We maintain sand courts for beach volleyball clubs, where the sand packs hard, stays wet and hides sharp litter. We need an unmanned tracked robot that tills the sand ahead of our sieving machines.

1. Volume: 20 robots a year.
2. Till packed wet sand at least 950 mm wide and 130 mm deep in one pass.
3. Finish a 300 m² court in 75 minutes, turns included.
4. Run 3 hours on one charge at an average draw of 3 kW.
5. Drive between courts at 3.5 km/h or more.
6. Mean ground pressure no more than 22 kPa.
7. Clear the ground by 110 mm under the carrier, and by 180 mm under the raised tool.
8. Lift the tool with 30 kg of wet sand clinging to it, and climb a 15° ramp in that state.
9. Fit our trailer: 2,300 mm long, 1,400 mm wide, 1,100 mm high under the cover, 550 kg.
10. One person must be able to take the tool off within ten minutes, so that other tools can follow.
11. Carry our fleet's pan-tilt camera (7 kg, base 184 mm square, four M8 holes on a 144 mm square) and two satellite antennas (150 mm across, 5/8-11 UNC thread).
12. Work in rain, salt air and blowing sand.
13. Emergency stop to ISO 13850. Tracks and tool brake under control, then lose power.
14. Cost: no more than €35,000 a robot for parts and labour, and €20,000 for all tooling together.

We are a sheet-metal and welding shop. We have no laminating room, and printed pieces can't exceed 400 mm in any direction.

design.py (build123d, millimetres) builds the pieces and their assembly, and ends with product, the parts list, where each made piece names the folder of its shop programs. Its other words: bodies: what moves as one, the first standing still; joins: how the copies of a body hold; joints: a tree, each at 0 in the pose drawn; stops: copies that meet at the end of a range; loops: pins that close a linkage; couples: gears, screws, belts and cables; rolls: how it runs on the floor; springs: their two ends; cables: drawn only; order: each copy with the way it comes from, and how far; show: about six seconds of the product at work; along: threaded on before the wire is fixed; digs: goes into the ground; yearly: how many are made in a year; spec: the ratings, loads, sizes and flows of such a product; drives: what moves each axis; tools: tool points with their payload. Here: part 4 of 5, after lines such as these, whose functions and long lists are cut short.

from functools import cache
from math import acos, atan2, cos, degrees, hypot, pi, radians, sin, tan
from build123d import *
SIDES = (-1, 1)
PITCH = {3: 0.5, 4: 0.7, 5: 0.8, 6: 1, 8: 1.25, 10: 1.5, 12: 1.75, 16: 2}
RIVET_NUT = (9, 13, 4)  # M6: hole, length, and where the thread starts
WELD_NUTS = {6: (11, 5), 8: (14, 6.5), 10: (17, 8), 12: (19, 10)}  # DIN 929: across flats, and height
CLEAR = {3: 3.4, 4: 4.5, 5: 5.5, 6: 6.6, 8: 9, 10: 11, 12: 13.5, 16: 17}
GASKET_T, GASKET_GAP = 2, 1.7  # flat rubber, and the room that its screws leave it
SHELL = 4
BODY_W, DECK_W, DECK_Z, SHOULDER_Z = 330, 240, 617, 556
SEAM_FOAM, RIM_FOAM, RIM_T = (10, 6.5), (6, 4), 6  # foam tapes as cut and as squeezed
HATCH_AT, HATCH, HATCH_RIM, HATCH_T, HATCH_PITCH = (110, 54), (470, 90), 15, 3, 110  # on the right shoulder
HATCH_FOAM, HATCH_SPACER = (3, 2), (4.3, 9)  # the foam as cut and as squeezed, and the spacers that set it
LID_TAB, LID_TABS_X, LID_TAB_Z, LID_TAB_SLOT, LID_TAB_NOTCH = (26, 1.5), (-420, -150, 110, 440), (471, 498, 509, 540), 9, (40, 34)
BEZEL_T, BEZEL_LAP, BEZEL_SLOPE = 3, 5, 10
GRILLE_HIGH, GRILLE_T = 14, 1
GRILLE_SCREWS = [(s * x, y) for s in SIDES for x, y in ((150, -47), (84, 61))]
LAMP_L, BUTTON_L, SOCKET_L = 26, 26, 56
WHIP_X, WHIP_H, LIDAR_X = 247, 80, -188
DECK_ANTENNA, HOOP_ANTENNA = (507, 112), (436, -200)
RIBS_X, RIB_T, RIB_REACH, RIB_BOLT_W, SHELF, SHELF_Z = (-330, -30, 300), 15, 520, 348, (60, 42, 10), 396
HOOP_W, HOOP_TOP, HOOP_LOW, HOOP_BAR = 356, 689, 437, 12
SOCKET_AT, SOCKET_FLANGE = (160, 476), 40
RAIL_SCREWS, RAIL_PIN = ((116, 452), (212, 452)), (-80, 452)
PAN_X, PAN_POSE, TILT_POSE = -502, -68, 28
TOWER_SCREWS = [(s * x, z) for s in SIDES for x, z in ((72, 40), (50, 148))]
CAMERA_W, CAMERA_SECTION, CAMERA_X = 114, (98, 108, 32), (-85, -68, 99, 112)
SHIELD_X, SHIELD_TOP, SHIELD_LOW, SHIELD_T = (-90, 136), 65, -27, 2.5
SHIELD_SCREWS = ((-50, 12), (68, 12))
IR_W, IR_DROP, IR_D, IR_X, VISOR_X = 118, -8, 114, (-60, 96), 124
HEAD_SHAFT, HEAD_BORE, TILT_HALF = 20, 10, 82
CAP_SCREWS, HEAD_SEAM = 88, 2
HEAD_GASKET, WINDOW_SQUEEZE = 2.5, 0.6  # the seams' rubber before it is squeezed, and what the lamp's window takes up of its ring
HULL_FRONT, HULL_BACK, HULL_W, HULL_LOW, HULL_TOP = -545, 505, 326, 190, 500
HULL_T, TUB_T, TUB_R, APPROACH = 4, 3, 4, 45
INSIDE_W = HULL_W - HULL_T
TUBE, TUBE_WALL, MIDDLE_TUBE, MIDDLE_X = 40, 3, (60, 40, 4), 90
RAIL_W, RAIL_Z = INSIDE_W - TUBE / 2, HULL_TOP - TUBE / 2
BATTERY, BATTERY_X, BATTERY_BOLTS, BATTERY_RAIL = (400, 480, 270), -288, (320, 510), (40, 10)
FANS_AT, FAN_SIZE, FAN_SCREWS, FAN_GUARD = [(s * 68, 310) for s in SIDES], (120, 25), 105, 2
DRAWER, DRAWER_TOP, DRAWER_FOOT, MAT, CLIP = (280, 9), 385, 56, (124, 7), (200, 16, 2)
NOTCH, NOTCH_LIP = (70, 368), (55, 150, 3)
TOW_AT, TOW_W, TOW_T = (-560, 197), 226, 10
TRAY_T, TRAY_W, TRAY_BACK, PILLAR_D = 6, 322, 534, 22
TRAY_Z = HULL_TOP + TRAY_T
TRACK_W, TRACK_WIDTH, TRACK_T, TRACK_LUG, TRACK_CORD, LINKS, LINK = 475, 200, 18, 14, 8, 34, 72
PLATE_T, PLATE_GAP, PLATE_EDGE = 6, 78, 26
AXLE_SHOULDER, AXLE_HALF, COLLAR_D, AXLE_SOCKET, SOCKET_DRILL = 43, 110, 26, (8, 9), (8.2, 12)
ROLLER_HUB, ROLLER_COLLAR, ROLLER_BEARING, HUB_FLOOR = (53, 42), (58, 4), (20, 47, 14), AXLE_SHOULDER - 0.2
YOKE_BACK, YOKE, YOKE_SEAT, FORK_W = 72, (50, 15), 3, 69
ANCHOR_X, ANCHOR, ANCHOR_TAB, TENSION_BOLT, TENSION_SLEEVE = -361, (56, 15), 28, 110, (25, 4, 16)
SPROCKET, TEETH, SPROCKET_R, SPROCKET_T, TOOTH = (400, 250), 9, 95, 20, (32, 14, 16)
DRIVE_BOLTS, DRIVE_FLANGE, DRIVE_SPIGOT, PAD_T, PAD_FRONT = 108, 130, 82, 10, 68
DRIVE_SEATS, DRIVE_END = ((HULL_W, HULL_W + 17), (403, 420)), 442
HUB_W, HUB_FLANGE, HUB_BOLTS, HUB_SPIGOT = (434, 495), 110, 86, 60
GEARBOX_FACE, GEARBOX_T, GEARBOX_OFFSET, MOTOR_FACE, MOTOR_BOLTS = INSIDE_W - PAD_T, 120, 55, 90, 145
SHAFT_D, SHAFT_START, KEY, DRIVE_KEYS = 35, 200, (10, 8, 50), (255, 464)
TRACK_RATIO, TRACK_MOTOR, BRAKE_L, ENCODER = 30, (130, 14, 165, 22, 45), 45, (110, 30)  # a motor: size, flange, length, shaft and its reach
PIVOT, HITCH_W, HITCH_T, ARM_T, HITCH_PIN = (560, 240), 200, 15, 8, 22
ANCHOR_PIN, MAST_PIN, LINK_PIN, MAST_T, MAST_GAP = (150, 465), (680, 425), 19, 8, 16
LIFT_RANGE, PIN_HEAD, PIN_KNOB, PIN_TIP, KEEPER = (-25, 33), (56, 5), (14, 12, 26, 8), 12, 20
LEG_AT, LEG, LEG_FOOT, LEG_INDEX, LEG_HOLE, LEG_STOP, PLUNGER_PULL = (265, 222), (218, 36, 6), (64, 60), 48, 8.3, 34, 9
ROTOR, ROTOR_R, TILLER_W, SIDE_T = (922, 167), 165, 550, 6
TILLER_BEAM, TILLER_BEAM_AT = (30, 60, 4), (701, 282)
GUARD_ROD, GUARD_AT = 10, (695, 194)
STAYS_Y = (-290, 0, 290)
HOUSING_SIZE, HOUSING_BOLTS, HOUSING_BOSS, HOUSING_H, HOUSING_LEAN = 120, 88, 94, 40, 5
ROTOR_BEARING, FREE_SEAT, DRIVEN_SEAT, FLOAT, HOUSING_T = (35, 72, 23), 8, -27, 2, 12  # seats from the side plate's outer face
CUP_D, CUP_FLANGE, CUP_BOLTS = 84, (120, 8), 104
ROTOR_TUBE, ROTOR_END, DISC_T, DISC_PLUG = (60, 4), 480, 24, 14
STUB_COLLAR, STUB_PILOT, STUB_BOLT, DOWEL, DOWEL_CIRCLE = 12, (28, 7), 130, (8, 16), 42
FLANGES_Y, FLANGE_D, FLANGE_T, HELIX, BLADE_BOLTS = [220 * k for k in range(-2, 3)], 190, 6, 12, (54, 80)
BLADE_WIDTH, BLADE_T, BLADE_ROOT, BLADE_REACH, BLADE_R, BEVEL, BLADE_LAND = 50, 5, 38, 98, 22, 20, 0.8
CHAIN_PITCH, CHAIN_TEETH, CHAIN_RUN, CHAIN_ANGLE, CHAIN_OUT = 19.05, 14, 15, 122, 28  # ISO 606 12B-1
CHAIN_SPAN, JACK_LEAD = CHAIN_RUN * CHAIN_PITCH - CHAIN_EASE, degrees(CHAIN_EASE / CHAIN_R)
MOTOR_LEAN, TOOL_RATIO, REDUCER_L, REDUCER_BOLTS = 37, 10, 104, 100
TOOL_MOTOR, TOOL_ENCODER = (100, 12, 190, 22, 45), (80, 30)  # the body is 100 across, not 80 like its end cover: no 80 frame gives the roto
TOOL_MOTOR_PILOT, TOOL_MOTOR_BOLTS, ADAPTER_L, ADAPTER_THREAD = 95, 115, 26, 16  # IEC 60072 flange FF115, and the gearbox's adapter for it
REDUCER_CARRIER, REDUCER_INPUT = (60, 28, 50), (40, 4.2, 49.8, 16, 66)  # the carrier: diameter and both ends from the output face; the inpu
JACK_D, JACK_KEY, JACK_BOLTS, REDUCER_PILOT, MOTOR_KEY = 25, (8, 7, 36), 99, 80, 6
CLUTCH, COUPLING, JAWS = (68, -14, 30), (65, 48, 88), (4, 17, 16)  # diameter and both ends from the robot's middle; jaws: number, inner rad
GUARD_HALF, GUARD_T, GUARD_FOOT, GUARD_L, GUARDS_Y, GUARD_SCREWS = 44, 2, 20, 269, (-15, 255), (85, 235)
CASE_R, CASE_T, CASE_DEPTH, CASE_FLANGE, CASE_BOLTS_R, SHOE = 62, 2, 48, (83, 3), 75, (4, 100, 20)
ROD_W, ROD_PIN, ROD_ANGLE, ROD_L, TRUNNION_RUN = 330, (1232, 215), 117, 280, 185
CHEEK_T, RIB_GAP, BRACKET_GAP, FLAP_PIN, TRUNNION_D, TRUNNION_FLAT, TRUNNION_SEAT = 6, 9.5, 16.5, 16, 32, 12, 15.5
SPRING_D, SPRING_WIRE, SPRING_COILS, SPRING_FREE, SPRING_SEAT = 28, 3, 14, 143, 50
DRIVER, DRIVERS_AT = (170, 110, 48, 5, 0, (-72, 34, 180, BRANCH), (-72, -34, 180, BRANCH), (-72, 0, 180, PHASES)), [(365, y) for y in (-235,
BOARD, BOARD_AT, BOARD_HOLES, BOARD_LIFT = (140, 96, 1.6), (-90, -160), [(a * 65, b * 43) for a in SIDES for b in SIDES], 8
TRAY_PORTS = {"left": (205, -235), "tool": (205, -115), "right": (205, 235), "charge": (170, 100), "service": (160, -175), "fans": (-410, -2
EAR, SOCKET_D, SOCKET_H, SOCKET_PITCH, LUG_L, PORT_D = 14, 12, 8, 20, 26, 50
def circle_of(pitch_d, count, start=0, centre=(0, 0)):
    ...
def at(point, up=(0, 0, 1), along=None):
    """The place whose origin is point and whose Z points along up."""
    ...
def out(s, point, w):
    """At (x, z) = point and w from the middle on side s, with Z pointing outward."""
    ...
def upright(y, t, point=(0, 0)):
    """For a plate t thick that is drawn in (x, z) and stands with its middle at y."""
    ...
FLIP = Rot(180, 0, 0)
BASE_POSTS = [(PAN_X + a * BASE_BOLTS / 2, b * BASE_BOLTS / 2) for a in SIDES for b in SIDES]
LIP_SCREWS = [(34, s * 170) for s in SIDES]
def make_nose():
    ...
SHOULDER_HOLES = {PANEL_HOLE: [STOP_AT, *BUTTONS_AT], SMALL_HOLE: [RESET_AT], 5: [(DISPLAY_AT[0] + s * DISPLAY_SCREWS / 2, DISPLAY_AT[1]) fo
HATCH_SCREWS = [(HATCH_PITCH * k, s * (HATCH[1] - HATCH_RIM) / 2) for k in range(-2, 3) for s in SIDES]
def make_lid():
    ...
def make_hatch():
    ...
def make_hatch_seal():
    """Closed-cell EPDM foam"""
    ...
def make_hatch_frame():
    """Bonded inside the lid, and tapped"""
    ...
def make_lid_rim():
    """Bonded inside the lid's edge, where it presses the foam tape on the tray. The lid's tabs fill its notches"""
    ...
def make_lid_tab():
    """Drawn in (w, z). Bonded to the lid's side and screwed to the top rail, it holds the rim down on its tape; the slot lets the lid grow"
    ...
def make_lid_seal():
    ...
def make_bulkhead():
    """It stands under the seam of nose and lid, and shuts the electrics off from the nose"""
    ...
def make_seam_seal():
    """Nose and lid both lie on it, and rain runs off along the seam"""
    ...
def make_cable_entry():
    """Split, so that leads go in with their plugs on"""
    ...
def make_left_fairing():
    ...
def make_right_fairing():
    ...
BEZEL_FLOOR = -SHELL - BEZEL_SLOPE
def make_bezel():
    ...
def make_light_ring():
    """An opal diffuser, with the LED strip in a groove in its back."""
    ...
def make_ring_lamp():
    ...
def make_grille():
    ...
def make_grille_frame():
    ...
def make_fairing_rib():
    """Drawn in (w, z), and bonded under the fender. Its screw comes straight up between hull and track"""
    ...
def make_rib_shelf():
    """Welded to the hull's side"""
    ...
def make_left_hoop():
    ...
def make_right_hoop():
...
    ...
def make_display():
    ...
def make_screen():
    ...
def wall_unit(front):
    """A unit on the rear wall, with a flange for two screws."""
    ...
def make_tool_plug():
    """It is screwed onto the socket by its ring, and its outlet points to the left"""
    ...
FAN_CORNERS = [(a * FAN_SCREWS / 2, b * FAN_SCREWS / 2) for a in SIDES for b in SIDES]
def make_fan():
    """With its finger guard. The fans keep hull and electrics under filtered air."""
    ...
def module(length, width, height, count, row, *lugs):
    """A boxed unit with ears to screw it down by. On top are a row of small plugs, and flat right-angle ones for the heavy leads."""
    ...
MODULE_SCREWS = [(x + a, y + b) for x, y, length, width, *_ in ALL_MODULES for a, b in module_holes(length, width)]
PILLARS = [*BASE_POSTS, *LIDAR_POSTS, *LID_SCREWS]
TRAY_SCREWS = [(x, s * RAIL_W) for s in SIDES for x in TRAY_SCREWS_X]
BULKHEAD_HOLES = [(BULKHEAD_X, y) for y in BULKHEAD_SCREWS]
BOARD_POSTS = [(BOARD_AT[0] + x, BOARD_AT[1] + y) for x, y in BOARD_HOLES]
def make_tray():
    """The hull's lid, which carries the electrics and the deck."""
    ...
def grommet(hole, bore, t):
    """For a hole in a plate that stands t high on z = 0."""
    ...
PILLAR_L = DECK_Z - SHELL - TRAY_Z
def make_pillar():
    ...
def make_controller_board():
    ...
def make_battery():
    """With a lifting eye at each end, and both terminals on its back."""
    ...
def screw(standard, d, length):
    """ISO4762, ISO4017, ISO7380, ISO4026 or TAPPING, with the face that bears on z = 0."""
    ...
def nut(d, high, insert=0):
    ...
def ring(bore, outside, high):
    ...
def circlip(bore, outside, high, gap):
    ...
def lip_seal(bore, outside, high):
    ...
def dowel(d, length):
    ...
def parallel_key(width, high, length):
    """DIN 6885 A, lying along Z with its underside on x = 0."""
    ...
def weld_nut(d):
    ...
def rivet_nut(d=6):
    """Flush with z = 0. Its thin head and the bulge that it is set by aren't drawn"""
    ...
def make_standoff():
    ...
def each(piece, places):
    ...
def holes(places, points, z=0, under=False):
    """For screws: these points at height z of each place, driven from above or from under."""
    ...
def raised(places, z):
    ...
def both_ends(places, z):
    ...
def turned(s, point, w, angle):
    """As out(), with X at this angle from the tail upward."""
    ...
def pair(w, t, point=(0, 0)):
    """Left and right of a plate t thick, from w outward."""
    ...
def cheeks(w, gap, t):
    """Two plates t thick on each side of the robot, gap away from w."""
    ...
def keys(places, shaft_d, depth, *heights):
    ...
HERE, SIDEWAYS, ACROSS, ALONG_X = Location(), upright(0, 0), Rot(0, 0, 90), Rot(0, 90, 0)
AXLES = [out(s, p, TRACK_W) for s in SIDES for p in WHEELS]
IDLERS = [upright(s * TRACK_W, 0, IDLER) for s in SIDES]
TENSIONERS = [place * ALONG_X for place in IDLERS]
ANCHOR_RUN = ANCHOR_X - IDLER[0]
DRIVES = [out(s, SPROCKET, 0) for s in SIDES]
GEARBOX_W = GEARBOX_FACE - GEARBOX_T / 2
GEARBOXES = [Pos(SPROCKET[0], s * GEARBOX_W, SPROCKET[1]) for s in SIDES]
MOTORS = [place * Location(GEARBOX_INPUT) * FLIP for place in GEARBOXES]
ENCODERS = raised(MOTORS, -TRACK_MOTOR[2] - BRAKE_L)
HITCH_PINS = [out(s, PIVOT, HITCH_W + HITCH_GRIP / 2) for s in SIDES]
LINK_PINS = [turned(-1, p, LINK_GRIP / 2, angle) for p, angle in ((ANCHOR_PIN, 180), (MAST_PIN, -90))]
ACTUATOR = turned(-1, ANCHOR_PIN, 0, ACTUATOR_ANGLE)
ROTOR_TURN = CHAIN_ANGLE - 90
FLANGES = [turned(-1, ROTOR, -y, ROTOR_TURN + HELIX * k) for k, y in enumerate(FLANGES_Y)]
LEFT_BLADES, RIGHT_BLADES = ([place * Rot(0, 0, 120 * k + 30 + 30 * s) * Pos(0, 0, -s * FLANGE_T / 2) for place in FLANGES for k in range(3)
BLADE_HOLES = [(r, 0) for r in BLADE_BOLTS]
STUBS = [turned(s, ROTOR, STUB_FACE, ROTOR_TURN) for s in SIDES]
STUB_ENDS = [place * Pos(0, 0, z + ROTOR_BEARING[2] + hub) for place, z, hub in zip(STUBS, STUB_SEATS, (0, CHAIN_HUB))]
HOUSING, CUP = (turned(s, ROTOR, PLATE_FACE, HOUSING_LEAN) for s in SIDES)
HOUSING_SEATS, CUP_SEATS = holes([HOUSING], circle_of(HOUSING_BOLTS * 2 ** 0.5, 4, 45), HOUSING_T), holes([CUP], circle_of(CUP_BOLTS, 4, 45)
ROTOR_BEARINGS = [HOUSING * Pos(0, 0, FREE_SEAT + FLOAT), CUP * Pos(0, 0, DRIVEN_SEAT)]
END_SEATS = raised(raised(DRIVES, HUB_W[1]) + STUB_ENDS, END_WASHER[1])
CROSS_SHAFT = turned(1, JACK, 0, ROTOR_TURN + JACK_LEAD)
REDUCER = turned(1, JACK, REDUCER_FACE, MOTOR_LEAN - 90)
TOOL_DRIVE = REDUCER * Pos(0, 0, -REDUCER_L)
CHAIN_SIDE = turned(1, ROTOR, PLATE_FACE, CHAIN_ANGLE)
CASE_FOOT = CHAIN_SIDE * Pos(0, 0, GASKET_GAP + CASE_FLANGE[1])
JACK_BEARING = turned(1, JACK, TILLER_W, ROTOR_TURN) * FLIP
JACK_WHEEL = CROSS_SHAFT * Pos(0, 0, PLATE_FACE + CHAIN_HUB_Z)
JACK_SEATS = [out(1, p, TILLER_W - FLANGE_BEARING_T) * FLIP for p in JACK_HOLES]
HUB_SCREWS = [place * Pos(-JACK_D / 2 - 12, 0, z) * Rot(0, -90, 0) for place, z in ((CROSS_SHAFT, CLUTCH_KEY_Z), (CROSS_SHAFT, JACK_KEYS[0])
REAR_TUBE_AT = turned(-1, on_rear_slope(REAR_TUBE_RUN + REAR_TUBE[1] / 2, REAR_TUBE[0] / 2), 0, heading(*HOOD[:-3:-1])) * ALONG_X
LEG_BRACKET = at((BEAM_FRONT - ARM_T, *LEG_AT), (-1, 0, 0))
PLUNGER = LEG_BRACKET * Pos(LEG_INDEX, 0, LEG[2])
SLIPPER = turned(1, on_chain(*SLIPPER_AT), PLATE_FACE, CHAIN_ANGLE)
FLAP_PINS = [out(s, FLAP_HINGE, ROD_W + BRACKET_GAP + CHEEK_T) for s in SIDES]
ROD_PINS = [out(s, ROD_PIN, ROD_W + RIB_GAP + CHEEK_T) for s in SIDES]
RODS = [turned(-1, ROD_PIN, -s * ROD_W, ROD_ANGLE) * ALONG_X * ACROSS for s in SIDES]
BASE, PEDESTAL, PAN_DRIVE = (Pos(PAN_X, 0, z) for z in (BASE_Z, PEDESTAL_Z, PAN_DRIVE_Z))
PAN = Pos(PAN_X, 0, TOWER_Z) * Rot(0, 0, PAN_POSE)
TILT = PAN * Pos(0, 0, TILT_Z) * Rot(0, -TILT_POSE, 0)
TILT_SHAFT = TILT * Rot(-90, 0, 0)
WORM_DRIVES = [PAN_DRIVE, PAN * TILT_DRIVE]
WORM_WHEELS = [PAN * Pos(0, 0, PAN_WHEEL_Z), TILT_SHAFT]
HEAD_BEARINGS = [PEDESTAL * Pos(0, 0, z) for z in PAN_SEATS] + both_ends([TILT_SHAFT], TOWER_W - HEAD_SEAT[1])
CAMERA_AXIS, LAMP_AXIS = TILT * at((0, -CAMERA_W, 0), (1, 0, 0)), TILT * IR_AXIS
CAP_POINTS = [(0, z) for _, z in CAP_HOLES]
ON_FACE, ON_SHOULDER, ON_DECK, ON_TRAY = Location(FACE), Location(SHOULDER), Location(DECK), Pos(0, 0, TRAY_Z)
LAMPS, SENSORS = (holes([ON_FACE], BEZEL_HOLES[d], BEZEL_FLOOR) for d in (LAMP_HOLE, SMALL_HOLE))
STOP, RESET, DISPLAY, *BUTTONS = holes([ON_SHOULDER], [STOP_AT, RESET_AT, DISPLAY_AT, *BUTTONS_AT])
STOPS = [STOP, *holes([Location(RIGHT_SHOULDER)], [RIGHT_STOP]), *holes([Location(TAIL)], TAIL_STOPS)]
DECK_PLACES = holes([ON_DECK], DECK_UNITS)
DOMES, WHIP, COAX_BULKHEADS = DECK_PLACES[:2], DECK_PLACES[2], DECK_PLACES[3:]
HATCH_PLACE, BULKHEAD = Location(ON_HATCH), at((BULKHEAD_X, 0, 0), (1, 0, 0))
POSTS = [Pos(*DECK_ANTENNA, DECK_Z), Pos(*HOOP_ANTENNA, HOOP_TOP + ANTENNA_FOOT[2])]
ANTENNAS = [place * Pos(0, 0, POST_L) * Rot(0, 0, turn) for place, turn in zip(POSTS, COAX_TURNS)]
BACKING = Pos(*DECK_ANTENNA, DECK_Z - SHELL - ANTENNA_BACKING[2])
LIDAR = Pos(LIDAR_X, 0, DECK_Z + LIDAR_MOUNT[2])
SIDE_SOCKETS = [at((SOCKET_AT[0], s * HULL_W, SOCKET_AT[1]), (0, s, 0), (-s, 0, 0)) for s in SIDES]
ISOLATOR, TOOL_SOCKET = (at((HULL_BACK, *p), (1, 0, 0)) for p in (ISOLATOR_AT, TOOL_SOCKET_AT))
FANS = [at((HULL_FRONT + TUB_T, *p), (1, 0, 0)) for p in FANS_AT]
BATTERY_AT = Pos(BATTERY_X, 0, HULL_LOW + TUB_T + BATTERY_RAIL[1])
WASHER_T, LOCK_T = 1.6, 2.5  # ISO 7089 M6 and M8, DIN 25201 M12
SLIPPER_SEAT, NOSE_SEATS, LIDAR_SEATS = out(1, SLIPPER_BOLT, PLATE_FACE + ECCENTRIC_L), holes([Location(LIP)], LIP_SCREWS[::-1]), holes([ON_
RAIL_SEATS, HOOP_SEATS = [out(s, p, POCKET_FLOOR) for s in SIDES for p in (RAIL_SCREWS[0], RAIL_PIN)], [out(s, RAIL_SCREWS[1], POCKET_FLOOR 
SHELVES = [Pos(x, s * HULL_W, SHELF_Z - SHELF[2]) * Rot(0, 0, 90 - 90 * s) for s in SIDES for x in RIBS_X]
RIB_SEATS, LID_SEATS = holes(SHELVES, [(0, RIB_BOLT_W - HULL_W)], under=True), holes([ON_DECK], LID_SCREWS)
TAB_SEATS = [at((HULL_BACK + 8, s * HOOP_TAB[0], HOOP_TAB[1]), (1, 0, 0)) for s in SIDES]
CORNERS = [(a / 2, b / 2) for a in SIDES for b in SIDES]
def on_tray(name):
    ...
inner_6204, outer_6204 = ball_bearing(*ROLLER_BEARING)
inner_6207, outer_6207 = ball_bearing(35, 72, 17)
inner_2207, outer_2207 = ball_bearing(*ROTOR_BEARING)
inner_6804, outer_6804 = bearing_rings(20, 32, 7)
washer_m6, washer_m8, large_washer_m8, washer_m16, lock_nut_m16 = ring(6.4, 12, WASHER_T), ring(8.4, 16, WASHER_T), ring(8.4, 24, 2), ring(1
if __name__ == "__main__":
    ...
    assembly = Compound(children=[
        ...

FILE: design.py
        *each(make_battery_rail(), [Pos(BATTERY_X, s * BATTERY_BOLTS[1] / 2, HULL_LOW + TUB_T) for s in SIDES]),  # Battery rail
        *each(make_hitch_lug(), pair(HITCH_W - HITCH_T / 2, HITCH_T)),  # Hitch lug
        *each(ring(HITCH_PIN, HITCH_PIN + 3, HITCH_T), pair(HITCH_W - HITCH_T / 2, HITCH_T, PIVOT)),  # Hitch bush
        *each(make_actuator_lug(), pair(MAST_GAP, MAST_T)),  # Actuator lug

        *each(make_tow_lug(), pair(TOW_W - TOW_T / 2, TOW_T)),  # Tow lug
        *each(make_shackle(), [Pos(TOW_AT[0], s * TOW_W, TOW_AT[1]) for s in SIDES]),  # Shackle
        *each(make_shackle_pin(), [out(-1, TOW_AT, s * TOW_W + 17) for s in (1, -1)]),  # Shackle pin
        *each(make_nose_bracket(), [Pos(0, y, 0) for _, y in LIP_SCREWS]),  # Nose bracket
        *each(make_rib_shelf(), SHELVES),  # Rib shelf
        HERE * make_filter_clip(),  # Filter clip-1

        *each(make_roller(), AXLES),  # Roller
        *each(make_roller_hub(), AXLES),  # Roller hub
        *each(make_axle(), AXLES),  # Axle
        *each(inner_6204, both_ends(AXLES, AXLE_SHOULDER)),  # Roller bearing inner ring
        *each(outer_6204, both_ends(AXLES, AXLE_SHOULDER)),  # Roller bearing outer ring
        *each(make_axle_collar(), both_ends(AXLES, ROLLER_SEAT)),  # Axle collar
        *each(lip_seal(COLLAR_D, ROLLER_BEARING[1], 7), both_ends(AXLES, ROLLER_SEAT + 1.5)),  # Roller seal
        *each(washer_m16, both_ends(AXLES, PLATE_GAP + PLATE_T)),  # Axle washer
        *each(lock_nut_m16, both_ends(AXLES, PLATE_GAP + PLATE_T + 3)),  # Axle nut
        *each(make_tension_yoke(), raised(TENSIONERS, YOKE_BACK)),  # Tension yoke
        *each(make_tension_fork(), both_ends(IDLERS, FORK_W)),  # Tension fork
        *each(make_tension_anchor(), raised(TENSIONERS, ANCHOR_RUN)),  # Tension anchor
        *each(screw("ISO4017", 16, TENSION_BOLT), raised(TENSIONERS, YOKE_BACK + YOKE[1] - YOKE_SEAT + TENSION_BOLT)),  # Tension bolt
        *each(make_tension_sleeve(), raised(TENSIONERS, ANCHOR_RUN + ANCHOR[1])),  # Tension sleeve
        *each(nut(16, 8), raised(TENSIONERS, ANCHOR_RUN + ANCHOR[1] + TENSION_SLEEVE[2])),  # Tension nut
        *each(make_outer_track_plate(), pair(TRACK_W + PLATE_GAP, PLATE_T)),  # Outer track plate
        *each(screw("ISO4017", 10, 20), [out(s, p, TRACK_W + PLATE_GAP + PLATE_T) for s in SIDES for p in PLATE_BOLTS]),  # Track plate bolt
        *each(make_track(), pair(TRACK_W, 0)),  # Track

        *each(make_drive_housing(), DRIVES),  # Drive housing
        *each(screw("ISO4762", 10, 45), holes(DRIVES, circle_of(DRIVE_BOLTS, 4, 45), HULL_W + 12)),  # Drive screw
        *each(make_drive_shaft(), DRIVES),  # Drive shaft
        *each(inner_6207, [place * Pos(0, 0, z) for place in DRIVES for z, _ in DRIVE_SEATS]),  # Drive bearing inner ring
        *each(outer_6207, [place * Pos(0, 0, z) for place in DRIVES for z, _ in DRIVE_SEATS]),  # Drive bearing outer ring
        *each(circlip(33, 42, 1.5, 4), raised(DRIVES, HULL_W - 1.5)),  # Drive circlip
        *each(lip_seal(45, 72, 8), holes(DRIVES, [(0, 0)], DRIVE_SEATS[1][1] + 10, under=True)),  # Drive seal
        *each(parallel_key(*KEY), keys(DRIVES, SHAFT_D, 5, *DRIVE_KEYS)),  # Drive key
        *each(make_sprocket_hub(), DRIVES),  # Sprocket hub
        *each(make_sprocket(), raised(DRIVES, HUB_FACE)),  # Sprocket
        *each(screw("ISO4762", 10, 30), holes(DRIVES, circle_of(HUB_BOLTS, 6), HUB_FACE + SPROCKET_T)),  # Sprocket screw
        *each(make_end_washer(), raised(DRIVES, HUB_W[1]) + STUB_ENDS),  # End washer
        *each(ring(13, 19.5, LOCK_T), END_SEATS),  # Lock washer
        *each(screw("ISO4017", 12, 30), raised(END_SEATS[:2], LOCK_T)),  # End bolt
        *each(make_track_gearbox(), GEARBOXES),  # Track gearbox
        *each(make_track_gearbox_wheel(), raised(DRIVES, GEARBOX_W)),  # Track gearbox wheel
        *each(input_shaft(40, 6.2, 49.8, 28, 139, *TRACK_MOTOR[3:]), MOTORS),  # Track gearbox pinion
        *each(motor_case(*TRACK_MOTOR[:4], 110, MOTOR_BOLTS, CLEAR[8]), MOTORS),  # Track motor stator
        *each(motor_rotor(*TRACK_MOTOR), MOTORS),  # Track motor rotor
        *each(motor_end(TRACK_MOTOR[0], BRAKE_L), raised(MOTORS, -TRACK_MOTOR[2])),  # Track motor brake
        *each(motor_end(*ENCODER, socket=True), ENCODERS),  # Track motor encoder
        *each(screw("ISO4762", 8, 30), holes(MOTORS, GEARBOX_MOTOR_HOLES, -TRACK_MOTOR[1], under=True)),  # Track motor screw

        ACTUATOR * make_actuator(),  # Actuator-1
        ACTUATOR * Pos(ACTUATOR_L, 0, 0) * make_actuator_rod(),  # Actuator rod-1
        *each(make_hitch_pin(), HITCH_PINS),  # Hitch pin
        *each(make_link_pin(), LINK_PINS),  # Link pin
        *each(screw("ISO4762", 6, 12), holes(HITCH_PINS + LINK_PINS, [(KEEPER, 0)], PIN_HEAD[1])),  # Keeper screw

        pair(TILLER_W, SIDE_T)[0] * make_left_side_plate(),  # Left side plate-1
        pair(TILLER_W, SIDE_T)[1] * make_right_side_plate(),  # Right side plate-1
        SIDEWAYS * make_hood(),  # Hood-1
        Pos(TILLER_BEAM_AT[0], 0, TILLER_BEAM_AT[1]) * ACROSS * make_tiller_beam(),  # Tiller beam-1
        REAR_TUBE_AT * make_rear_tube(),  # Rear tube-1
        upright(0, 0, GUARD_AT) * make_guard_rod(),  # Guard rod-1
        *each(make_guard_stay(), [upright(y, CHEEK_T) for y in STAYS_Y]),  # Guard stay
        *each(make_hitch_arm(), cheeks(HITCH_W, HITCH_GRIP / 2 - ARM_T, ARM_T)),  # Hitch arm
        pair(MAST_GAP, MAST_T)[0] * make_motor_plate(),  # Motor plate-1
        pair(MAST_GAP, MAST_T)[1] * make_mast_plate(),  # Mast plate-1
        *each(weld_nut(6), GUARD_NUTS),  # Guard nut
        *each(make_shaft_guard(), GUARDS),  # Shaft guard
        *each(screw("ISO7380", 6, 10), raised(GUARD_NUTS, WELD_NUTS[6][1] + GUARD_T)),  # Guard screw
        *each(make_spring_bracket(), cheeks(ROD_W, BRACKET_GAP, CHEEK_T)),  # Spring bracket
        LEG_BRACKET * make_leg_bracket(),  # Leg bracket-1
        *each(screw("ISO4762", 8, 8), holes([LEG_BRACKET], LEG_STOPS)),  # Leg stop
        LEG_BRACKET * make_leg(),  # Leg-1
        LEG_BRACKET * Pos(0, 0, LEG[2]) * make_leg_pin(),  # Leg pin-1
        PLUNGER * make_plunger(),  # Plunger-1
        PLUNGER * make_plunger_pin(),  # Plunger pin-1

        turned(1, ROTOR, -ROTOR_END, ROTOR_TURN) * make_rotor_tube(),  # Rotor tube-1
        *each(make_rotor_flange(), raised(FLANGES, -FLANGE_T / 2)),  # Rotor flange
        *each(make_rotor_disc(), raised(STUBS, -DISC_T)),  # Rotor disc
        *each(make_left_blade(), LEFT_BLADES),  # Left blade
        *each(make_right_blade(), RIGHT_BLADES),  # Right blade
        *each(screw("ISO4017", 10, 25), holes(LEFT_BLADES, BLADE_HOLES, BLADE_T) + holes(RIGHT_BLADES, BLADE_HOLES, -BLADE_T, under=True)),  # Blade bolt
        *each(nut(10, 8.4, 3), holes(LEFT_BLADES, BLADE_HOLES, -FLANGE_T, under=True) + holes(RIGHT_BLADES, BLADE_HOLES, FLANGE_T)),  # Blade nut
        STUBS[0] * make_free_stub(),  # Free stub-1
        STUBS[1] * make_driven_stub(),  # Driven stub-1
        *each(dowel(*DOWEL), holes(STUBS, DOWELS, -DOWEL[1] / 2)),  # Stub dowel
        *each(screw("ISO4017", 12, STUB_BOLT), raised(END_SEATS[2:], LOCK_T)),  # Stub bolt
        HOUSING * make_rotor_housing(),  # Rotor housing-1
        *each(ring(10.5, 20, 2), HOUSING_SEATS),  # Housing washer
        *each(screw("ISO4017", 10, 30), raised(HOUSING_SEATS, 2)),  # Housing bolt
        *each(weld_nut(10), holes(HOUSING_SEATS, [(0, 0)], -HOUSING_T - SIDE_T, under=True)),  # Housing nut
        CUP * make_rotor_cup(),  # Rotor cup-1
        *each(screw("ISO7380", 8, 20), CUP_SEATS),  # Cup screw
        *each(weld_nut(8), holes(CUP_SEATS, [(0, 0)], -CUP_FLANGE[1] - SIDE_T, under=True)),  # Cup nut
        *each(lip_seal(45, 62, 8), [HOUSING * Pos(0, 0, 1 - SIDE_T), CUP * Pos(0, 0, CUP_END + 1)]),  # Rotor seal
        *each(inner_2207, ROTOR_BEARINGS),  # Rotor bearing inner ring
        *each(outer_2207, ROTOR_BEARINGS),  # Rotor bearing outer ring
        CUP * Pos(0, 0, CHAIN_HUB_Z) * circlip(64, 75, 2.5, 12),  # Rotor circlip-1
        HOUSING * Pos(0, 0, HOUSING_H) * make_bearing_cap(),  # Bearing cap-1

        REDUCER * make_tool_gearbox(),  # Tool gearbox-1
        CROSS_SHAFT * Pos(0, 0, REDUCER_FACE) * make_tool_gearbox_carrier(),  # Tool gearbox carrier-1
        TOOL_DRIVE * input_shaft(*REDUCER_INPUT, *TOOL_MOTOR[3:]),  # Tool gearbox sun-1
        *each(screw("ISO4762", 6, 22), holes([REDUCER], circle_of(REDUCER_BOLTS, 4, 45), MAST_T)),  # Tool gearbox screw
        TOOL_DRIVE * motor_case(*TOOL_MOTOR[:4], TOOL_MOTOR_PILOT, TOOL_MOTOR_BOLTS, CLEAR[8]),  # Tool motor stator-1
        TOOL_DRIVE * motor_rotor(*TOOL_MOTOR),  # Tool motor rotor-1
        TOOL_DRIVE * Pos(0, 0, -TOOL_MOTOR[2]) * motor_end(*TOOL_ENCODER, socket=True),  # Tool motor encoder-1
        *each(screw("ISO4762", 8, 25), holes([TOOL_DRIVE], TOOL_MOTOR_HOLES, -TOOL_MOTOR[1], under=True)),  # Tool motor screw
        CROSS_SHAFT * make_cross_shaft(),  # Cross shaft-1
        CROSS_SHAFT * make_coupling(),  # Coupling-1
        CROSS_SHAFT * make_coupling_spider(),  # Coupling spider-1
        CROSS_SHAFT * make_slip_clutch(),  # Slip clutch-1
        *each(parallel_key(*JACK_KEY), keys([CROSS_SHAFT], JACK_D, 4, *JACK_KEYS)),  # Cross shaft key
        *each(screw("ISO4026", 8, 12), HUB_SCREWS),  # Cross shaft set screw
        JACK_BEARING * make_flange_bearing(),  # Flange bearing-1
        JACK_BEARING * make_flange_bearing_ring(),  # Flange bearing ring-1
        JACK_BEARING * Pos(-JACK_D / 2 - 6, 0, RING_SCREW_Z) * Rot(0, -90, 0) * screw("ISO4026", 6, 6),  # Flange bearing set screw-1
        *each(ring(13, 24, 2.5), JACK_SEATS),  # Flange bearing washer
        *each(screw("ISO4017", 12, 35), raised(JACK_SEATS, 2.5)),  # Flange bearing bolt
        *each(weld_nut(12), [out(1, p, PLATE_FACE) for p in JACK_HOLES]),  # Flange bearing nut
        JACK_WHEEL * chain_wheel(JACK_D, JACK_KEY[0], 3.3, set_screw=True),  # Upper chain wheel-1
        STUB_ENDS[1] * Pos(0, 0, -CHAIN_HUB) * chain_wheel(SHAFT_D, KEY[0], 3.3),  # Lower chain wheel-1
        STUBS[1] * Pos(SHAFT_D / 2 - 5, 0, STUB_KEY_Z) * parallel_key(*STUB_KEY),  # Stub key-1
        CHAIN_SIDE * Pos(0, 0, CHAIN_OUT) * make_chain(),  # Chain-1
        SLIPPER * make_eccentric(),  # Eccentric-1
        SLIPPER * make_chain_slipper(),  # Chain slipper-1
        SLIPPER_SEAT * large_washer_m8,  # Slipper washer-1
        SLIPPER_SEAT * Pos(0, 0, 2) * screw("ISO4762", 8, 50),  # Slipper screw-1
        CHAIN_SIDE * make_case_gasket(),  # Case gasket-1
        CHAIN_SIDE * Pos(0, 0, GASKET_GAP) * make_case_flange(),  # Case flange-1
        *each(make_case_rim(), [CASE_FOOT, CASE_FOOT * Pos(CHAIN_SPAN, 0) * Rot(0, 0, 180)]),  # Case rim
        CASE_FOOT * make_case_shoe(),  # Case shoe-1
        CASE_FOOT * Pos(0, 0, CASE_DEPTH) * make_chain_case(),  # Chain case-1
        *each(screw("ISO4762", 6, 12), holes([CASE_FOOT], CASE_HOLES)),  # Case screw

        SIDEWAYS * make_flap(),  # Flap-1
        *each(make_flap_rib(), cheeks(ROD_W, RIB_GAP, CHEEK_T)),  # Flap rib
        *each(make_flap_pin(), FLAP_PINS),  # Flap pin
        *each(make_rod_pin(), ROD_PINS),  # Rod pin
        *each(circlip(12, 23, 1.3, 10), raised(FLAP_PINS, -2 * (BRACKET_GAP + CHEEK_T) - 1.6) + raised(ROD_PINS, -2 * (RIB_GAP + CHEEK_T) - 1.6) + raised([LEG_BRACKET], -ARM_T - 1.6)),  # Pin clip
        *each(make_spring_rod(), RODS),  # Spring rod
        *each(lock_nut_m16, [p for place in RODS for p in (place * Pos(0, 0, SPRING_SEAT - 3) * FLIP, place * Pos(0, 0, TRUNNION_RUN + TRUNNION_FLAT))]),  # Rod nut
        *each(washer_m16, raised(RODS, SPRING_SEAT - 3)),  # Spring seat
        *each(make_flap_spring(), raised(RODS, SPRING_SEAT)),  # Flap spring
        *each(make_trunnion(), [turned(-1, TRUNNION, -s * ROD_W, ROD_ANGLE) for s in SIDES]),  # Trunnion

        HERE * make_nose(),  # Nose-1
        *each(washer_m6, NOSE_SEATS),  # Nose washer
        *each(screw("ISO7380", 6, 16), raised(NOSE_SEATS, WASHER_T)),  # Nose screw
        ON_FACE * make_bezel(),  # Bezel-1
        ON_FACE * Pos(0, 0, -SHELL) * make_light_ring(),  # Light ring-1
        ON_FACE * Pos(0, 0, -SHELL) * make_ring_lamp(),  # Ring lamp-1
        ON_FACE * Pos(0, 0, BEZEL_FLOOR) * make_grille(),  # Grille-1
        ON_FACE * Pos(0, 0, BEZEL_FLOOR + GRILLE_T) * make_grille_frame(),  # Grille frame-1
        *each(screw("TAPPING", 4.2, 13), holes([ON_FACE], GRILLE_SCREWS, BEZEL_FLOOR - BEZEL_T, under=True)),  # Grille screw
        *each(make_head_lamp(), LAMPS),  # Head lamp
        *each(make_front_sensor(), SENSORS),  # Front sensor
        *each(nut(20, 10), holes(LAMPS, [(0, 0)], -BEZEL_T, under=True)),  # Head lamp nut
        *each(nut(22, 5), holes([STOP, *BUTTONS, *STOPS[1:]], [(0, 0)], -SHELL, under=True)),  # Large panel nut
        *each(nut(16, 8), holes(SENSORS, [(0, 0)], -BEZEL_T, under=True) + holes([RESET, *DECK_PLACES], [(0, 0)], -SHELL, under=True)),  # Small panel nut
        HERE * make_lid(),  # Lid-1
        Pos(0, 0, TRAY_Z + RIM_FOAM[1]) * make_lid_rim(),  # Lid rim-1
        *each(make_lid_tab(), [at((x, 0, 0), (s, 0, 0), (0, s, 0)) for s in SIDES for x in LID_TABS_X]),  # Lid tab
        *each(screw("ISO7380", 4, 8), [out(s, (x, RAIL_Z), INSIDE_W + LID_TAB[1]) for s in SIDES for x in LID_TABS_X]),  # Lid tab screw
        *each(large_washer_m8, LID_SEATS),  # Lid washer
        *each(screw("ISO7380", 8, 20), raised(LID_SEATS, 2)),  # Lid screw

        HATCH_PLACE * Pos(0, 0, -2 * SHELL) * make_hatch_frame(),  # Hatch frame-1
        HATCH_PLACE * make_hatch_seal(),  # Hatch seal-1
        *each(ring(*HATCH_SPACER, HATCH_FOAM[1]), holes([HATCH_PLACE], HATCH_SCREWS)),  # Hatch spacer
        HATCH_PLACE * Pos(0, 0, HATCH_FOAM[1]) * make_hatch(),  # Hatch-1
        *each(screw("ISO7380", 4, 16), holes([HATCH_PLACE], HATCH_SCREWS, HATCH_FOAM[1] + HATCH_T)),  # Hatch screw
        *each(make_stop_guard(), STOPS),  # Stop guard
        *each(make_mushroom(), STOPS),  # Stop button
        RESET * make_reset_button(),  # Reset button-1
        *each(make_button(), BUTTONS),  # Button
        DISPLAY * make_display(),  # Display-1
        DISPLAY * Pos(0, 0, 5.5) * make_screen(),  # Screen-1
        *each(screw("ISO4762", 4, 8), holes([ON_SHOULDER], SHOULDER_HOLES[5], -SHELL, under=True)),  # Display screw
        *each(make_dome(), DOMES),  # Dome
        WHIP * make_whip(),  # Whip-1
        *each(make_coax_bulkhead(), COAX_BULKHEADS),  # Coax bulkhead
        ON_DECK * Pos(LIDAR_X, 0) * make_lidar_mount(),  # Lidar mount-1
        *each(washer_m8, LIDAR_SEATS),  # Lidar mount washer
        *each(screw("ISO4762", 8, 25), raised(LIDAR_SEATS, WASHER_T)),  # Lidar mount screw
        LIDAR * make_lidar(),  # Lidar-1
        *each(screw("TAPPING", 2.9, 25), holes([LIDAR], LIDAR_HOLES, 18)),  # Lidar screw
        *each(make_antenna_post(), POSTS),  # Antenna post
        *each(make_antenna(), ANTENNAS),  # Antenna
        Pos(*HOOP_ANTENNA, HOOP_TOP) * make_antenna_foot(),  # Antenna foot-1
        BACKING * make_antenna_backing(),  # Antenna backing-1
        *each(nut(16, 8), [BACKING * FLIP, Pos(*HOOP_ANTENNA, HOOP_TOP - HOOP_BAR) * FLIP, *POSTS]),  # Post nut

        SIDEWAYS * make_left_fairing(),  # Left fairing-1
        SIDEWAYS * make_right_fairing(),  # Right fairing-1
        *each(make_fairing_rib(), [at((x, 0, 0), (s, 0, 0), (0, s, 0)) for s in SIDES for x in RIBS_X]),  # Fairing rib
        *each(large_washer_m8, RIB_SEATS),  # Rib washer
        *each(screw("ISO4762", 8, 25), raised(RIB_SEATS, 2)),  # Rib bolt
        *each(rivet_nut(), [out(s, p, HULL_W) for s in SIDES for p in (*RAIL_SCREWS, RAIL_PIN)]),  # Side rivet nut
        *each(rivet_nut(), raised(TAB_SEATS, -8)),  # Rear rivet nut
        *each(rivet_nut(), raised(NOSE_SEATS, -SHELL)),  # Nose rivet nut
        *each(rivet_nut(), holes([ON_TRAY], TRAY_SCREWS, -TRAY_T)),  # Tray rivet nut
        SIDEWAYS * make_left_rail(),  # Left rail-1
        SIDEWAYS * make_right_rail(),  # Right rail-1
        *each(washer_m6, RAIL_SEATS),  # Rail washer
        *each(screw("ISO4762", 6, 22), raised(RAIL_SEATS, WASHER_T)),  # Rail screw
        SIDE_SOCKETS[0] * make_side_socket(),  # Side socket-1
        SIDE_SOCKETS[1] * make_charge_socket(),  # Charge socket-1
        *each(nut(20, 10), [out(s, SOCKET_AT, INSIDE_W - TUBE) * FLIP for s in SIDES]),  # Socket nut
        SIDEWAYS * make_left_hoop(),  # Left hoop-1
        SIDEWAYS * make_right_hoop(),  # Right hoop-1
        *each(washer_m6, HOOP_SEATS + TAB_SEATS),  # Hoop washer
        *each(screw("ISO4762", 6, 30), raised(HOOP_SEATS, WASHER_T)),  # Hoop screw
        *each(screw("ISO4762", 6, 20), raised(TAB_SEATS, WASHER_T)),  # Hoop rear screw

        Pos(PAN_X, 0, DECK_Z) * make_camera_foot(),  # Camera foot-1
        *each(make_camera_post(), holes([ON_DECK], BASE_POSTS, -SHELL)),  # Camera post
        BASE * make_camera_base(),  # Camera base-1
        *each(screw("ISO4762", 8, 45), holes([PEDESTAL], BASE_HOLES)),  # Base screw
        PEDESTAL * make_pedestal(),  # Pedestal-1
        PEDESTAL * make_slip_ring(),  # Slip ring-1
        PEDESTAL * Pos(0, 0, -14) * disc(HEAD_BORE - 0.05, 28),  # Slip ring rotor-1
        *each(make_worm_drive(), WORM_DRIVES),  # Worm drive
        *each(make_worm_rotor(), WORM_DRIVES),  # Worm rotor
        *each(make_worm_wheel(), WORM_WHEELS),  # Worm wheel
        *each(inner_6804, HEAD_BEARINGS),  # Head bearing inner ring
        *each(outer_6804, HEAD_BEARINGS),  # Head bearing outer ring
        PAN * make_pan_shaft(),  # Pan shaft-1
        PAN * make_tower_left(),  # Tower left-1
        PAN * make_tower_right(),  # Tower right-1
        PAN * make_tower_gasket(),  # Tower gasket-1
        *each(screw("ISO4762", 4, 16), holes([PAN * SIDEWAYS], TOWER_SCREWS, TOWER_GRIP)),  # Tower screw
        TILT_SHAFT * Pos(0, 0, -TILT_HALF) * make_tilt_shaft(),  # Tilt shaft-1
        TILT * make_camera_housing(),  # Camera housing-1
        TILT * make_camera_block(),  # Camera block-1
        TILT * make_camera_back(),  # Camera back-1
        TILT * make_camera_front(),  # Camera front-1
        *each(make_camera_gasket(), [TILT * Pos(x, 0) for x in (CAMERA_X[1] - HEAD_SEAM, CAMERA_X[2])]),  # Camera gasket
        *each(screw("ISO4762", 3, 12), holes([CAMERA_AXIS], CAP_POINTS, CAMERA_X[1] - CAP_GRIP, under=True) + holes([CAMERA_AXIS], CAP_POINTS, CAMERA_X[2] + CAP_GRIP)),  # Camera cap screw
        CAMERA_AXIS * Pos(0, 0, CAMERA_X[3] - WINDOW_T) * make_camera_window(),  # Camera window-1
        TILT * make_sunshield(),  # Sunshield-1
        *each(screw("ISO7380", 3, 10), holes([TILT * SIDEWAYS], SHIELD_SCREWS, SHIELD_W + SHIELD_T)),  # Sunshield screw
        TILT * make_lamp_housing(),  # Lamp housing-1
        LAMP_AXIS * Pos(0, 0, IR_SHELF) * make_infrared_lamp(),  # Infrared lamp-1
        LAMP_AXIS * Pos(0, 0, IR_X[1] - WINDOW_T) * make_lamp_window(),  # Lamp window-1
        LAMP_AXIS * Pos(0, 0, IR_X[1] - WINDOW_T) * ring(IR_WINDOW - 2 - 2 * WINDOW_SQUEEZE, IR_WINDOW + 5, WINDOW_T),  # Lamp gasket-1

        BATTERY_AT * make_battery(),  # Battery-1
        *each(screw("ISO4762", 8, 12), holes([BATTERY_AT], [(a * BATTERY_BOLTS[0], b * BATTERY_BOLTS[1]) for a, b in CORNERS], 4)),  # Battery screw
        *each(make_fan(), FANS),  # Fan
        *each(make_fan_filter(), holes(FANS, [(0, 0)], -TUB_T, under=True)),  # Fan filter
        HERE * make_filter_drawer(),  # Filter drawer-1
        Location(BOW) * rivet_nut(),  # Filter rivet nut-1
        Location(BOW) * Pos(0, 0, DRAWER[1]) * make_filter_screw(),  # Filter screw-1
        *each(screw("ISO4762", 4, 30), holes(FANS, FAN_CORNERS, FAN_SIZE[1] + FAN_GUARD)),  # Fan screw
        *each(make_notch_lip(), [at((HULL_BACK + NOTCH_LIP[2] * (s < 0), 0, 0), (s, 0, 0), (0, s, 0)) for s in SIDES]),  # Notch lip
        ISOLATOR * wall_unit(True),  # Isolator-1
        TOOL_SOCKET * wall_unit(False),  # Tool socket-1
        TOOL_SOCKET * make_tool_plug(),  # Tool plug-1
        *each(screw("ISO4762", 5, 16), [at((HULL_BACK + 5, *p), (1, 0, 0)) for p in PANEL_SCREWS]),  # Wall screw
        *each(nut(5, 4.7, 1.5), [at((HULL_BACK - TUB_T, *p), (-1, 0, 0)) for p in PANEL_SCREWS]),  # Wall nut
        Pos(0, 0, HULL_TOP) * make_tray(),  # Tray-1
        *each(screw("ISO4762", 6, 16), holes([ON_TRAY], TRAY_SCREWS)),  # Tray screw
        *each(grommet(PORT_D, 42, TRAY_T), holes([ON_TRAY], TRAY_PORTS.values(), -TRAY_T)),  # Grommet
        *each(make_pillar(), holes([ON_TRAY], PILLARS, PILLAR_L / 2)),  # Pillar
        *each(screw("ISO4762", 8, 20), holes([ON_TRAY], PILLARS, -TRAY_T, under=True)),  # Pillar screw
        BULKHEAD * make_bulkhead(),  # Bulkhead-1
        *each(screw("TAPPING", 4.2, 19), holes([ON_TRAY], BULKHEAD_HOLES, -TRAY_T, under=True)),  # Bulkhead screw
        BULKHEAD * make_cable_entry(),  # Cable entry-1
        BULKHEAD * make_seam_seal(),  # Seam seal-1
        ON_TRAY * make_lid_seal(),  # Lid seal-1
        on_tray("Computer"),  # Computer-1
        on_tray("Network switch"),  # Network switch-1
        on_tray("Navigation receiver"),  # Navigation receiver-1
        on_tray("Radio"),  # Radio-1
        on_tray("Lift driver"),  # Lift driver-1
        on_tray("Converter 24"),  # Converter 24-1
        on_tray("Converter 12"),  # Converter 12-1
        on_tray("Fuse"),  # Fuse-1
        on_tray("Contactor"),  # Contactor-1
        on_tray("Precharge resistor"),  # Precharge resistor-1
        on_tray("Precharge relay"),  # Precharge relay-1
        on_tray("Safety relay"),  # Safety relay-1
        on_tray("Brake resistor"),  # Brake resistor-1
        on_tray("Plus bar"),  # Plus bar-1
        on_tray("Minus bar"),  # Minus bar-1
        *each(module(*DRIVER), holes([ON_TRAY], DRIVERS_AT)),  # Servo driver
        *each(screw("ISO4762", 4, 8), holes([ON_TRAY], MODULE_SCREWS, 3)),  # Module screw
        *each(make_standoff(), holes([ON_TRAY], BOARD_POSTS)),  # Standoff
        Pos(*BOARD_AT, TRAY_Z + BOARD_LIFT) * make_controller_board(),  # Controller board-1
        *each(screw("ISO4762", 3, 6), holes([ON_TRAY], BOARD_POSTS, BOARD_LIFT + BOARD[2])),  # Board screw
    ])


# ---------------------------------------------------------------- the product's pieces

BLACK, WHITE, DARK, GREEN, GREY = "black paint", "white plastic", "#2e3136 paint", "#29322d paint", "#d6d8d4 paint"
MADE = {
    ("mild steel S235", BLACK): ("Tub", "Hull side", "Drive pad", "Top rail", "Front tube", "Middle tube", "Battery rail", "Nose bracket", "Rib shelf", "Filter clip", "Antenna backing"),
    ("structural steel S355", BLACK): ("Cross beam", "Beam cap", "Inner track plate", "Outer track plate", "Hitch lug", "Actuator lug", "Tow lug", "Tension anchor", "Tension yoke", "Tension fork"),
    ("structural steel S355", GREEN): ("Left side plate", "Right side plate", "Tiller beam", "Hitch arm", "Motor plate", "Mast plate", "Spring bracket", "Flap rib", "Rotor tube", "Rotor flange", "Rotor disc", "Rotor housing",
                                       "Guard rod", "Guard stay", "Case shoe", "Leg bracket", "Leg"),
    ("mild steel S235", GREEN): ("Hood", "Rear tube", "Flap", "Chain case", "Case rim", "Case flange"),
    ("steel C45", "zinc steel"): ("Axle", "Drive shaft", "Drive housing", "Sprocket hub", "Hitch pin", "Link pin", "Free stub", "Driven stub", "Rotor cup", "Cross shaft", "Flap pin", "Rod pin", "Leg pin", "Trunnion", "End washer"),
    ("mild steel S235", "zinc steel"): ("Tension sleeve",),
    ("structural steel S355", "zinc steel"): ("Roller hub",),
    ("wear steel 450 HB", BLACK): ("Sprocket",),
    ("alloy steel 42CrMo4", "#4a3328 paint"): ("Left blade", "Right blade"),
    ("spring steel", "zinc steel"): ("Flap spring",),
    ("stainless steel 304", "stainless steel"): ("Axle collar", "Antenna post", "Lid tab"),
    ("stainless steel 304", DARK): ("Grille",),
    ("aluminium 5052-H32", "aluminium"): ("Tray", "Hatch frame", "Fairing rib"),
    ("aluminium 5052-H32", BLACK): ("Antenna foot",),
    ("aluminium 5052-H32", GREEN): ("Shaft guard",),
    ("aluminium 5052-H32", "white paint"): ("Hatch",),
    ("aluminium 6061-T6", "aluminium"): ("Pillar", "Camera post", "Eccentric"),
    ("aluminium 6061-T6", GREEN): ("Bearing cap",),
    ("HDPE", "black plastic"): ("Roller", "Chain slipper"),
    ("ASA", WHITE): ("Nose", "Lid", "Lid rim", "Left fairing", "Right fairing"),
    ("ASA", "black plastic"): ("Bezel", "Bulkhead"),
    ("acrylic", "#38a8ff plastic"): ("Light ring",),
    ("PA12", DARK): ("Left hoop", "Right hoop", "Left rail", "Right rail"),
    ("PA12", BLACK): ("Lidar mount", "Camera foot", "Filter drawer"),
    ("PA12", "#5a5f66 paint"): ("Grille frame",),
    ("rubber EPDM", "black rubber"): ("Notch lip",),
    ("foam", "black rubber"): ("Hatch seal",),
    ("rubber NBR", "black rubber"): ("Case gasket",),
    ("FR4", "green"): ("Controller board",)}

STANDARD = {
    "ISO7089 M6": ("Nose washer", "Rail washer", "Hoop washer"), "ISO7089 M8": ("Lidar mount washer",), "ISO7089 M10": ("Housing washer",), "ISO7089 M12": ("Flange bearing washer",),
    "ISO7089 M16": ("Axle washer", "Spring seat"), "ISO7040 M16": ("Axle nut", "Rod nut"), "ISO4035 M16": ("Tension nut",), "ISO7040 M10": ("Blade nut",), "ISO7040 M5": ("Wall nut",),
    "ISO4035 M16x1.5": ("Small panel nut", "Post nut"), "ISO4035 M20x1.5": ("Socket nut", "Head lamp nut"), "DIN6799 12": ("Pin clip",), "ISO2338 8x16": ("Stub dowel",),
    "ISO4017 M16x110": ("Tension bolt",), "ISO4017 M12x130": ("Stub bolt",), "ISO4017 M12x35": ("Flange bearing bolt",), "ISO4017 M12x30": ("End bolt",),
    "ISO4017 M10x30": ("Housing bolt",), "ISO4017 M10x25": ("Blade bolt",), "ISO4017 M10x20": ("Track plate bolt",),
    "ISO4762 M10x45": ("Drive screw",), "ISO4762 M10x30": ("Sprocket screw",), "ISO4762 M8x50": ("Slipper screw",), "ISO4762 M8x45": ("Base screw",),
    "ISO4762 M8x30": ("Track motor screw",), "ISO4762 M8x25": ("Lidar mount screw", "Rib bolt", "Tool motor screw"), "ISO4762 M8x20": ("Pillar screw",), "ISO4762 M8x12": ("Battery screw",), "ISO4762 M8x8": ("Leg stop",),
    "ISO4762 M6x30": ("Hoop screw",), "ISO4762 M6x22": ("Tool gearbox screw", "Rail screw"), "ISO4762 M6x20": ("Hoop rear screw",), "ISO4762 M6x16": ("Tray screw",), "ISO4762 M6x12": ("Keeper screw", "Case screw"),
    "ISO4762 M5x16": ("Wall screw",), "ISO4762 M4x30": ("Fan screw",), "ISO4762 M4x8": ("Display screw", "Module screw"), "ISO4762 M3x6": ("Board screw",),
    "ISO7380 M8x20": ("Lid screw", "Cup screw"), "ISO7380 M6x16": ("Nose screw",), "ISO7380 M6x10": ("Guard screw",), "ISO7380 M4x16": ("Hatch screw",), "ISO7380 M4x8": ("Lid tab screw",), "ISO4026 M8x12": ("Cross shaft set screw",), "ISO4026 M6x6": ("Flange bearing set screw",),
    "TAPPING 4.2x19": ("Bulkhead screw",), "TAPPING 4.2x13": ("Grille screw",), "TAPPING 2.9x25": ("Lidar screw",)}


def xyz(point):
    return [round(c, 4) + 0.0 for c in Vector(point)]


def spot(place, x=0, y=0, z=0):
    return (place * Pos(x, y, z)).position


def move(place, x=0, y=0, z=0):
    return spot(place, x, y, z) - place.position


def thread(d, start, end, points=((0, 0),), place=HERE, male=False, pitch=None):
    return [{"male": male, "d": d, "pitch": pitch or PITCH[d], "from": xyz(spot(place, x, y, start)), "to": xyz(spot(place, x, y, end))} for x, y in points]


def bought(name, finish, grams, material="steel", **more):
    return {"bought": name, "finish": finish, "material": material, "grams": grams, **more}


def panel(name, finish, grams, d, length, material="PA6"):
    return bought(name, finish, grams, material, threads=thread(d, 0, -length, male=True, pitch=1 if d == 22 else 1.5))


TRACK_SERVO, HYPOID = "brushless servo motor 48 V 2 kW 6.4 N m 3000 r/min, 130 flange, with 24 V brake and encoder", "hypoid gearbox 30:1, hollow shaft 35"
TOOL_SERVO, PLANETARY = "brushless servo motor 48 V 2.2 kW 7 N m 3000 r/min, 100 flange, with encoder and thermistor", "single-stage helical planetary gearbox 10:1, 100 N m rated and 180 N m peak, 90 frame, shaft 25"
LIFT_ACTUATOR, INDEX_PLUNGER = "self-locking linear actuator 48 V 250 W 6 kN, 200 stroke, with potentiometer and limit switches", "spring-loaded index plunger M12, pin 8, stainless"
STOP_SWITCH, TOUCH_DISPLAY = "emergency stop switch 22 mm, two contacts 24 V 6 A, with guard", "touch display 5 inch 12 V 3 W"
PAN_TILT = "pan-tilt camera 24 V 50 W, IP66, with infrared lamp, stepper motors, worm gearbox 40:1 and home sensor on each axis, slip ring and Ethernet controller"
ALUMINIUM = "aluminium"

# The parts of the pan-tilt camera: copies, finish, grams and material
HEAD = {
    "Camera base": (1, GREY, 540, ALUMINIUM), "Pedestal": (1, GREY, 950, ALUMINIUM), "Tower left": (1, GREY, 660, ALUMINIUM), "Tower right": (1, GREY, 630, ALUMINIUM),
    "Camera housing": (1, GREY, 640, ALUMINIUM), "Camera back": (1, GREY, 220, ALUMINIUM), "Camera front": (1, GREY, 150, ALUMINIUM), "Sunshield": (1, GREY, 290, ALUMINIUM), "Lamp housing": (1, GREY, 650, ALUMINIUM),
    "Tower gasket": (1, "black rubber", 4, "rubber EPDM"), "Camera gasket": (2, "black rubber", 2, "rubber EPDM"), "Lamp gasket": (1, "black rubber", 4, "rubber EPDM"),
    "Camera window": (1, "clear", 18, "glass"), "Lamp window": (1, "#b4bcc4 plastic", 55, "glass"), "Camera block": (1, "black plastic", 280, ALUMINIUM), "Infrared lamp": (1, ALUMINIUM, 90, ALUMINIUM),
    "Pan shaft": (1, "steel", 290, "steel"), "Tilt shaft": (1, "steel", 300, "steel"), "Head bearing inner ring": (4, "steel", 7, "steel"), "Head bearing outer ring": (4, "steel", 11, "steel"),
    "Worm drive": (2, BLACK, 480, ALUMINIUM), "Worm rotor": (2, "steel", 120, "steel"), "Worm wheel": (2, "bronze", 120, "phosphor bronze"), "Slip ring": (1, "black plastic", 25, "PC"), "Slip ring rotor": (1, "black plastic", 5, "PC"),
    "Tower screw": (4, "stainless steel", 3, "stainless steel 304"), "Camera cap screw": (4, "stainless steel", 1, "stainless steel 304"), "Sunshield screw": (2, "stainless steel", 1, "stainless steel 304")}

BOUGHT = {
    "Track": bought(f"rubber track {TRACK_WIDTH} x {LINK} x {LINKS} with steel cords", "black rubber", 17000, "rubber"),
    **{name: bought(PAN_TILT, *rest) for name, (_, *rest) in HEAD.items()},
    **{f"{name} rivet nut": bought("blind rivet nut M6, thin head", "zinc steel", 4, threads=thread(6, -RIVET_NUT[2], -RIVET_NUT[1])) for name in ("Side", "Rear", "Nose", "Tray", "Filter")},
    **{f"{name} nut": bought(f"weld nut DIN 929 M{d}", GREEN, grams, threads=thread(d, 0, WELD_NUTS[d][1])) for name, d, grams in (("Guard", 6, 3), ("Cup", 8, 6), ("Housing", 10, 11), ("Flange bearing", 12, 15))},
    "Lock washer": bought("wedge lock washer DIN 25201 M12", "zinc steel", 3), **{f"{name} washer": bought("large washer ISO 7093 M8", "zinc steel", 6) for name in ("Slipper", "Rib")},
    "Lid washer": bought("sealing washer 8.4 x 24, stainless, with a bonded face", "stainless steel", 5, "stainless steel 304"),
    "Fan filter": bought("filter mat G3, 124 x 124", "#d8d8d0 plastic", 4, "PET"), "Filter screw": bought("knurled thumb screw M6 x 22, stainless", "stainless steel", 28, "stainless steel 304", threads=thread(6, 0, -22, male=True)),
    "Seam seal": bought("self-adhesive closed-cell EPDM foam tape 20 x 10", "black rubber", 20, "foam"), "Lid seal": bought("self-adhesive closed-cell EPDM foam tape 13 x 6", "black rubber", 30, "foam"),
    "Hatch spacer": bought("plain spacer 4.3 x 9 x 2, polyamide", "black plastic", 0.1, "PA6"),
    "Cable entry": bought("split cable entry for seven leads", "black rubber", 60, "rubber EPDM"),
    "Plunger": bought(INDEX_PLUNGER, "stainless steel", 24, "stainless steel 304", threads=thread(12, 0, 0.5 - LEG[2], male=True, pitch=1.5)), "Plunger pin": bought(INDEX_PLUNGER, "black plastic", 25, "stainless steel 304"),
    "Hitch bush": bought("polymer plain bush 22 x 25 x 15", "grey plastic", 3, "acetal (POM)"),
    "Shackle": bought("dee shackle 10 mm, stainless", "stainless steel", 95, "stainless steel 304", threads=thread(10, 7, 17, place=Rot(-90, 0, 0))),
    "Shackle pin": bought("shackle screw pin M10, stainless", "stainless steel", 35, "stainless steel 304", threads=thread(10, -23, -34, male=True)),
    "Drive bearing inner ring": bought("ball bearing 6207-2RS C3", "steel", 100), "Drive bearing outer ring": bought("ball bearing 6207-2RS C3", "steel", 190),
    "Roller bearing inner ring": bought("ball bearing 6204-2RS", "steel", 38), "Roller bearing outer ring": bought("ball bearing 6204-2RS", "steel", 68),
    "Rotor bearing inner ring": bought("self-aligning ball bearing 2207-2RS", "steel", 140), "Rotor bearing outer ring": bought("self-aligning ball bearing 2207-2RS", "steel", 260),
    "Drive circlip": bought("circlip DIN 471 35 x 1.5", "blackened steel", 4, "spring steel", flexible=True),
    "Rotor circlip": bought("circlip DIN 472 72 x 2.5", "blackened steel", 18, "spring steel", flexible=True),
    "Roller seal": bought("shaft seal DIN 3760 26 x 47 x 7, with dust lip", "black rubber", 12, "rubber NBR"),
    "Drive seal": bought("shaft seal DIN 3760 45 x 72 x 8", "black rubber", 30, "rubber NBR"), "Rotor seal": bought("shaft seal DIN 3760 45 x 62 x 8", "black rubber", 18, "rubber NBR"),
    "Drive key": bought("parallel key DIN 6885 A 10 x 8 x 50", "steel", 30), "Stub key": bought("parallel key DIN 6885 A 10 x 8 x 32", "steel", 19),
    "Cross shaft key": bought("parallel key DIN 6885 A 8 x 7 x 36", "steel", 15), "Coupling spider": bought("jaw coupling spider, size 28, 98 Shore A", "#b01c1c plastic", 25, "TPU"),
    "Slip clutch": bought("slip clutch set to 150 N m, with the jaws of a size 28 coupling, bore 25", "steel", 1000, threads=thread(8, -CLUTCH[0] / 2, -JACK_D / 2, place=Pos(0, 0, CLUTCH_KEY_Z) * ALONG_X)),
    "Coupling": bought("jaw coupling hub, size 28, bore 25", "steel", 900, threads=thread(8, -COUPLING[0] / 2, -JACK_D / 2, place=Pos(0, 0, JACK_KEYS[0]) * ALONG_X)),
    "Track gearbox": bought(HYPOID, "#8a9099 paint", 6200, ALUMINIUM, threads=thread(8, 0, -18, GEARBOX_MOTOR_HOLES, Location(GEARBOX_INPUT)) + [t for s in SIDES for t in thread(10, 0, -22, circle_of(DRIVE_BOLTS, 4, 45), out(s, (0, 0), GEARBOX_T / 2))]),
    "Track gearbox wheel": bought(HYPOID, "steel", 2000), "Track gearbox pinion": bought(HYPOID, "steel", 800),
    "Track motor stator": bought(TRACK_SERVO, BLACK, 5200, ALUMINIUM), "Track motor rotor": bought(TRACK_SERVO, "steel", 2200),
    "Track motor brake": bought(TRACK_SERVO, BLACK, 1600), "Track motor encoder": bought(TRACK_SERVO, BLACK, 400, ALUMINIUM),
    "Actuator": bought(LIFT_ACTUATOR, BLACK, 6200, ALUMINIUM), "Actuator rod": bought(LIFT_ACTUATOR, "stainless steel", 1400),
    "Tool gearbox": bought(PLANETARY, ALUMINIUM, 2400, ALUMINIUM, threads=thread(6, 0, -16, circle_of(REDUCER_BOLTS, 4, 45)) + thread(8, -REDUCER_L, ADAPTER_THREAD - REDUCER_L, TOOL_MOTOR_HOLES)),
    "Tool gearbox carrier": bought(PLANETARY, "steel", 1000), "Tool gearbox sun": bought(PLANETARY, "steel", 250),

    "Tool motor stator": bought(TOOL_SERVO, BLACK, 4700, ALUMINIUM), "Tool motor rotor": bought(TOOL_SERVO, "steel", 2000), "Tool motor encoder": bought(TOOL_SERVO, BLACK, 250, ALUMINIUM),
    "Flange bearing": bought("flange bearing UCFL205", GREEN, 500, "cast iron"), "Flange bearing ring": bought("flange bearing UCFL205", "steel", 110, threads=thread(6, -17, -JACK_D / 2, place=Pos(0, 0, RING_SCREW_Z) * ALONG_X)),
    "Upper chain wheel": bought("chain wheel 12B-1, 14 teeth, bore 25", "steel", 660, threads=thread(8, -24, -JACK_D / 2, place=Pos(0, 0, WHEEL_SCREW_Z) * ALONG_X)),
    "Lower chain wheel": bought("chain wheel 12B-1, 14 teeth, bore 35", "steel", 510), "Chain": bought("sealed roller chain 12B-1, 44 links", "blackened steel", 960),
    "Spring rod": bought(f"eye bolt DIN 444 M16 x {ROD_L}", "blackened steel", 480, threads=thread(16, 20, ROD_L, male=True)),
    "Ring lamp": bought("blue LED strip 24 V 7 W, 5 mm wide, sealed, 1.4 m", "#38a8ff plastic", 20, "PC"),
    "Head lamp": panel("LED lamp 24 V 3 W, M20", "#f4f6ff plastic", 45, 20, LAMP_L, ALUMINIUM), "Front sensor": panel("ultrasonic sensor 24 V 0.5 W, M16", "#50555c plastic", 25, 16, LAMP_L),
    "Large panel nut": bought("panel nut M22 x 1", "steel", 8, threads=thread(22, 0, 5, pitch=1)),
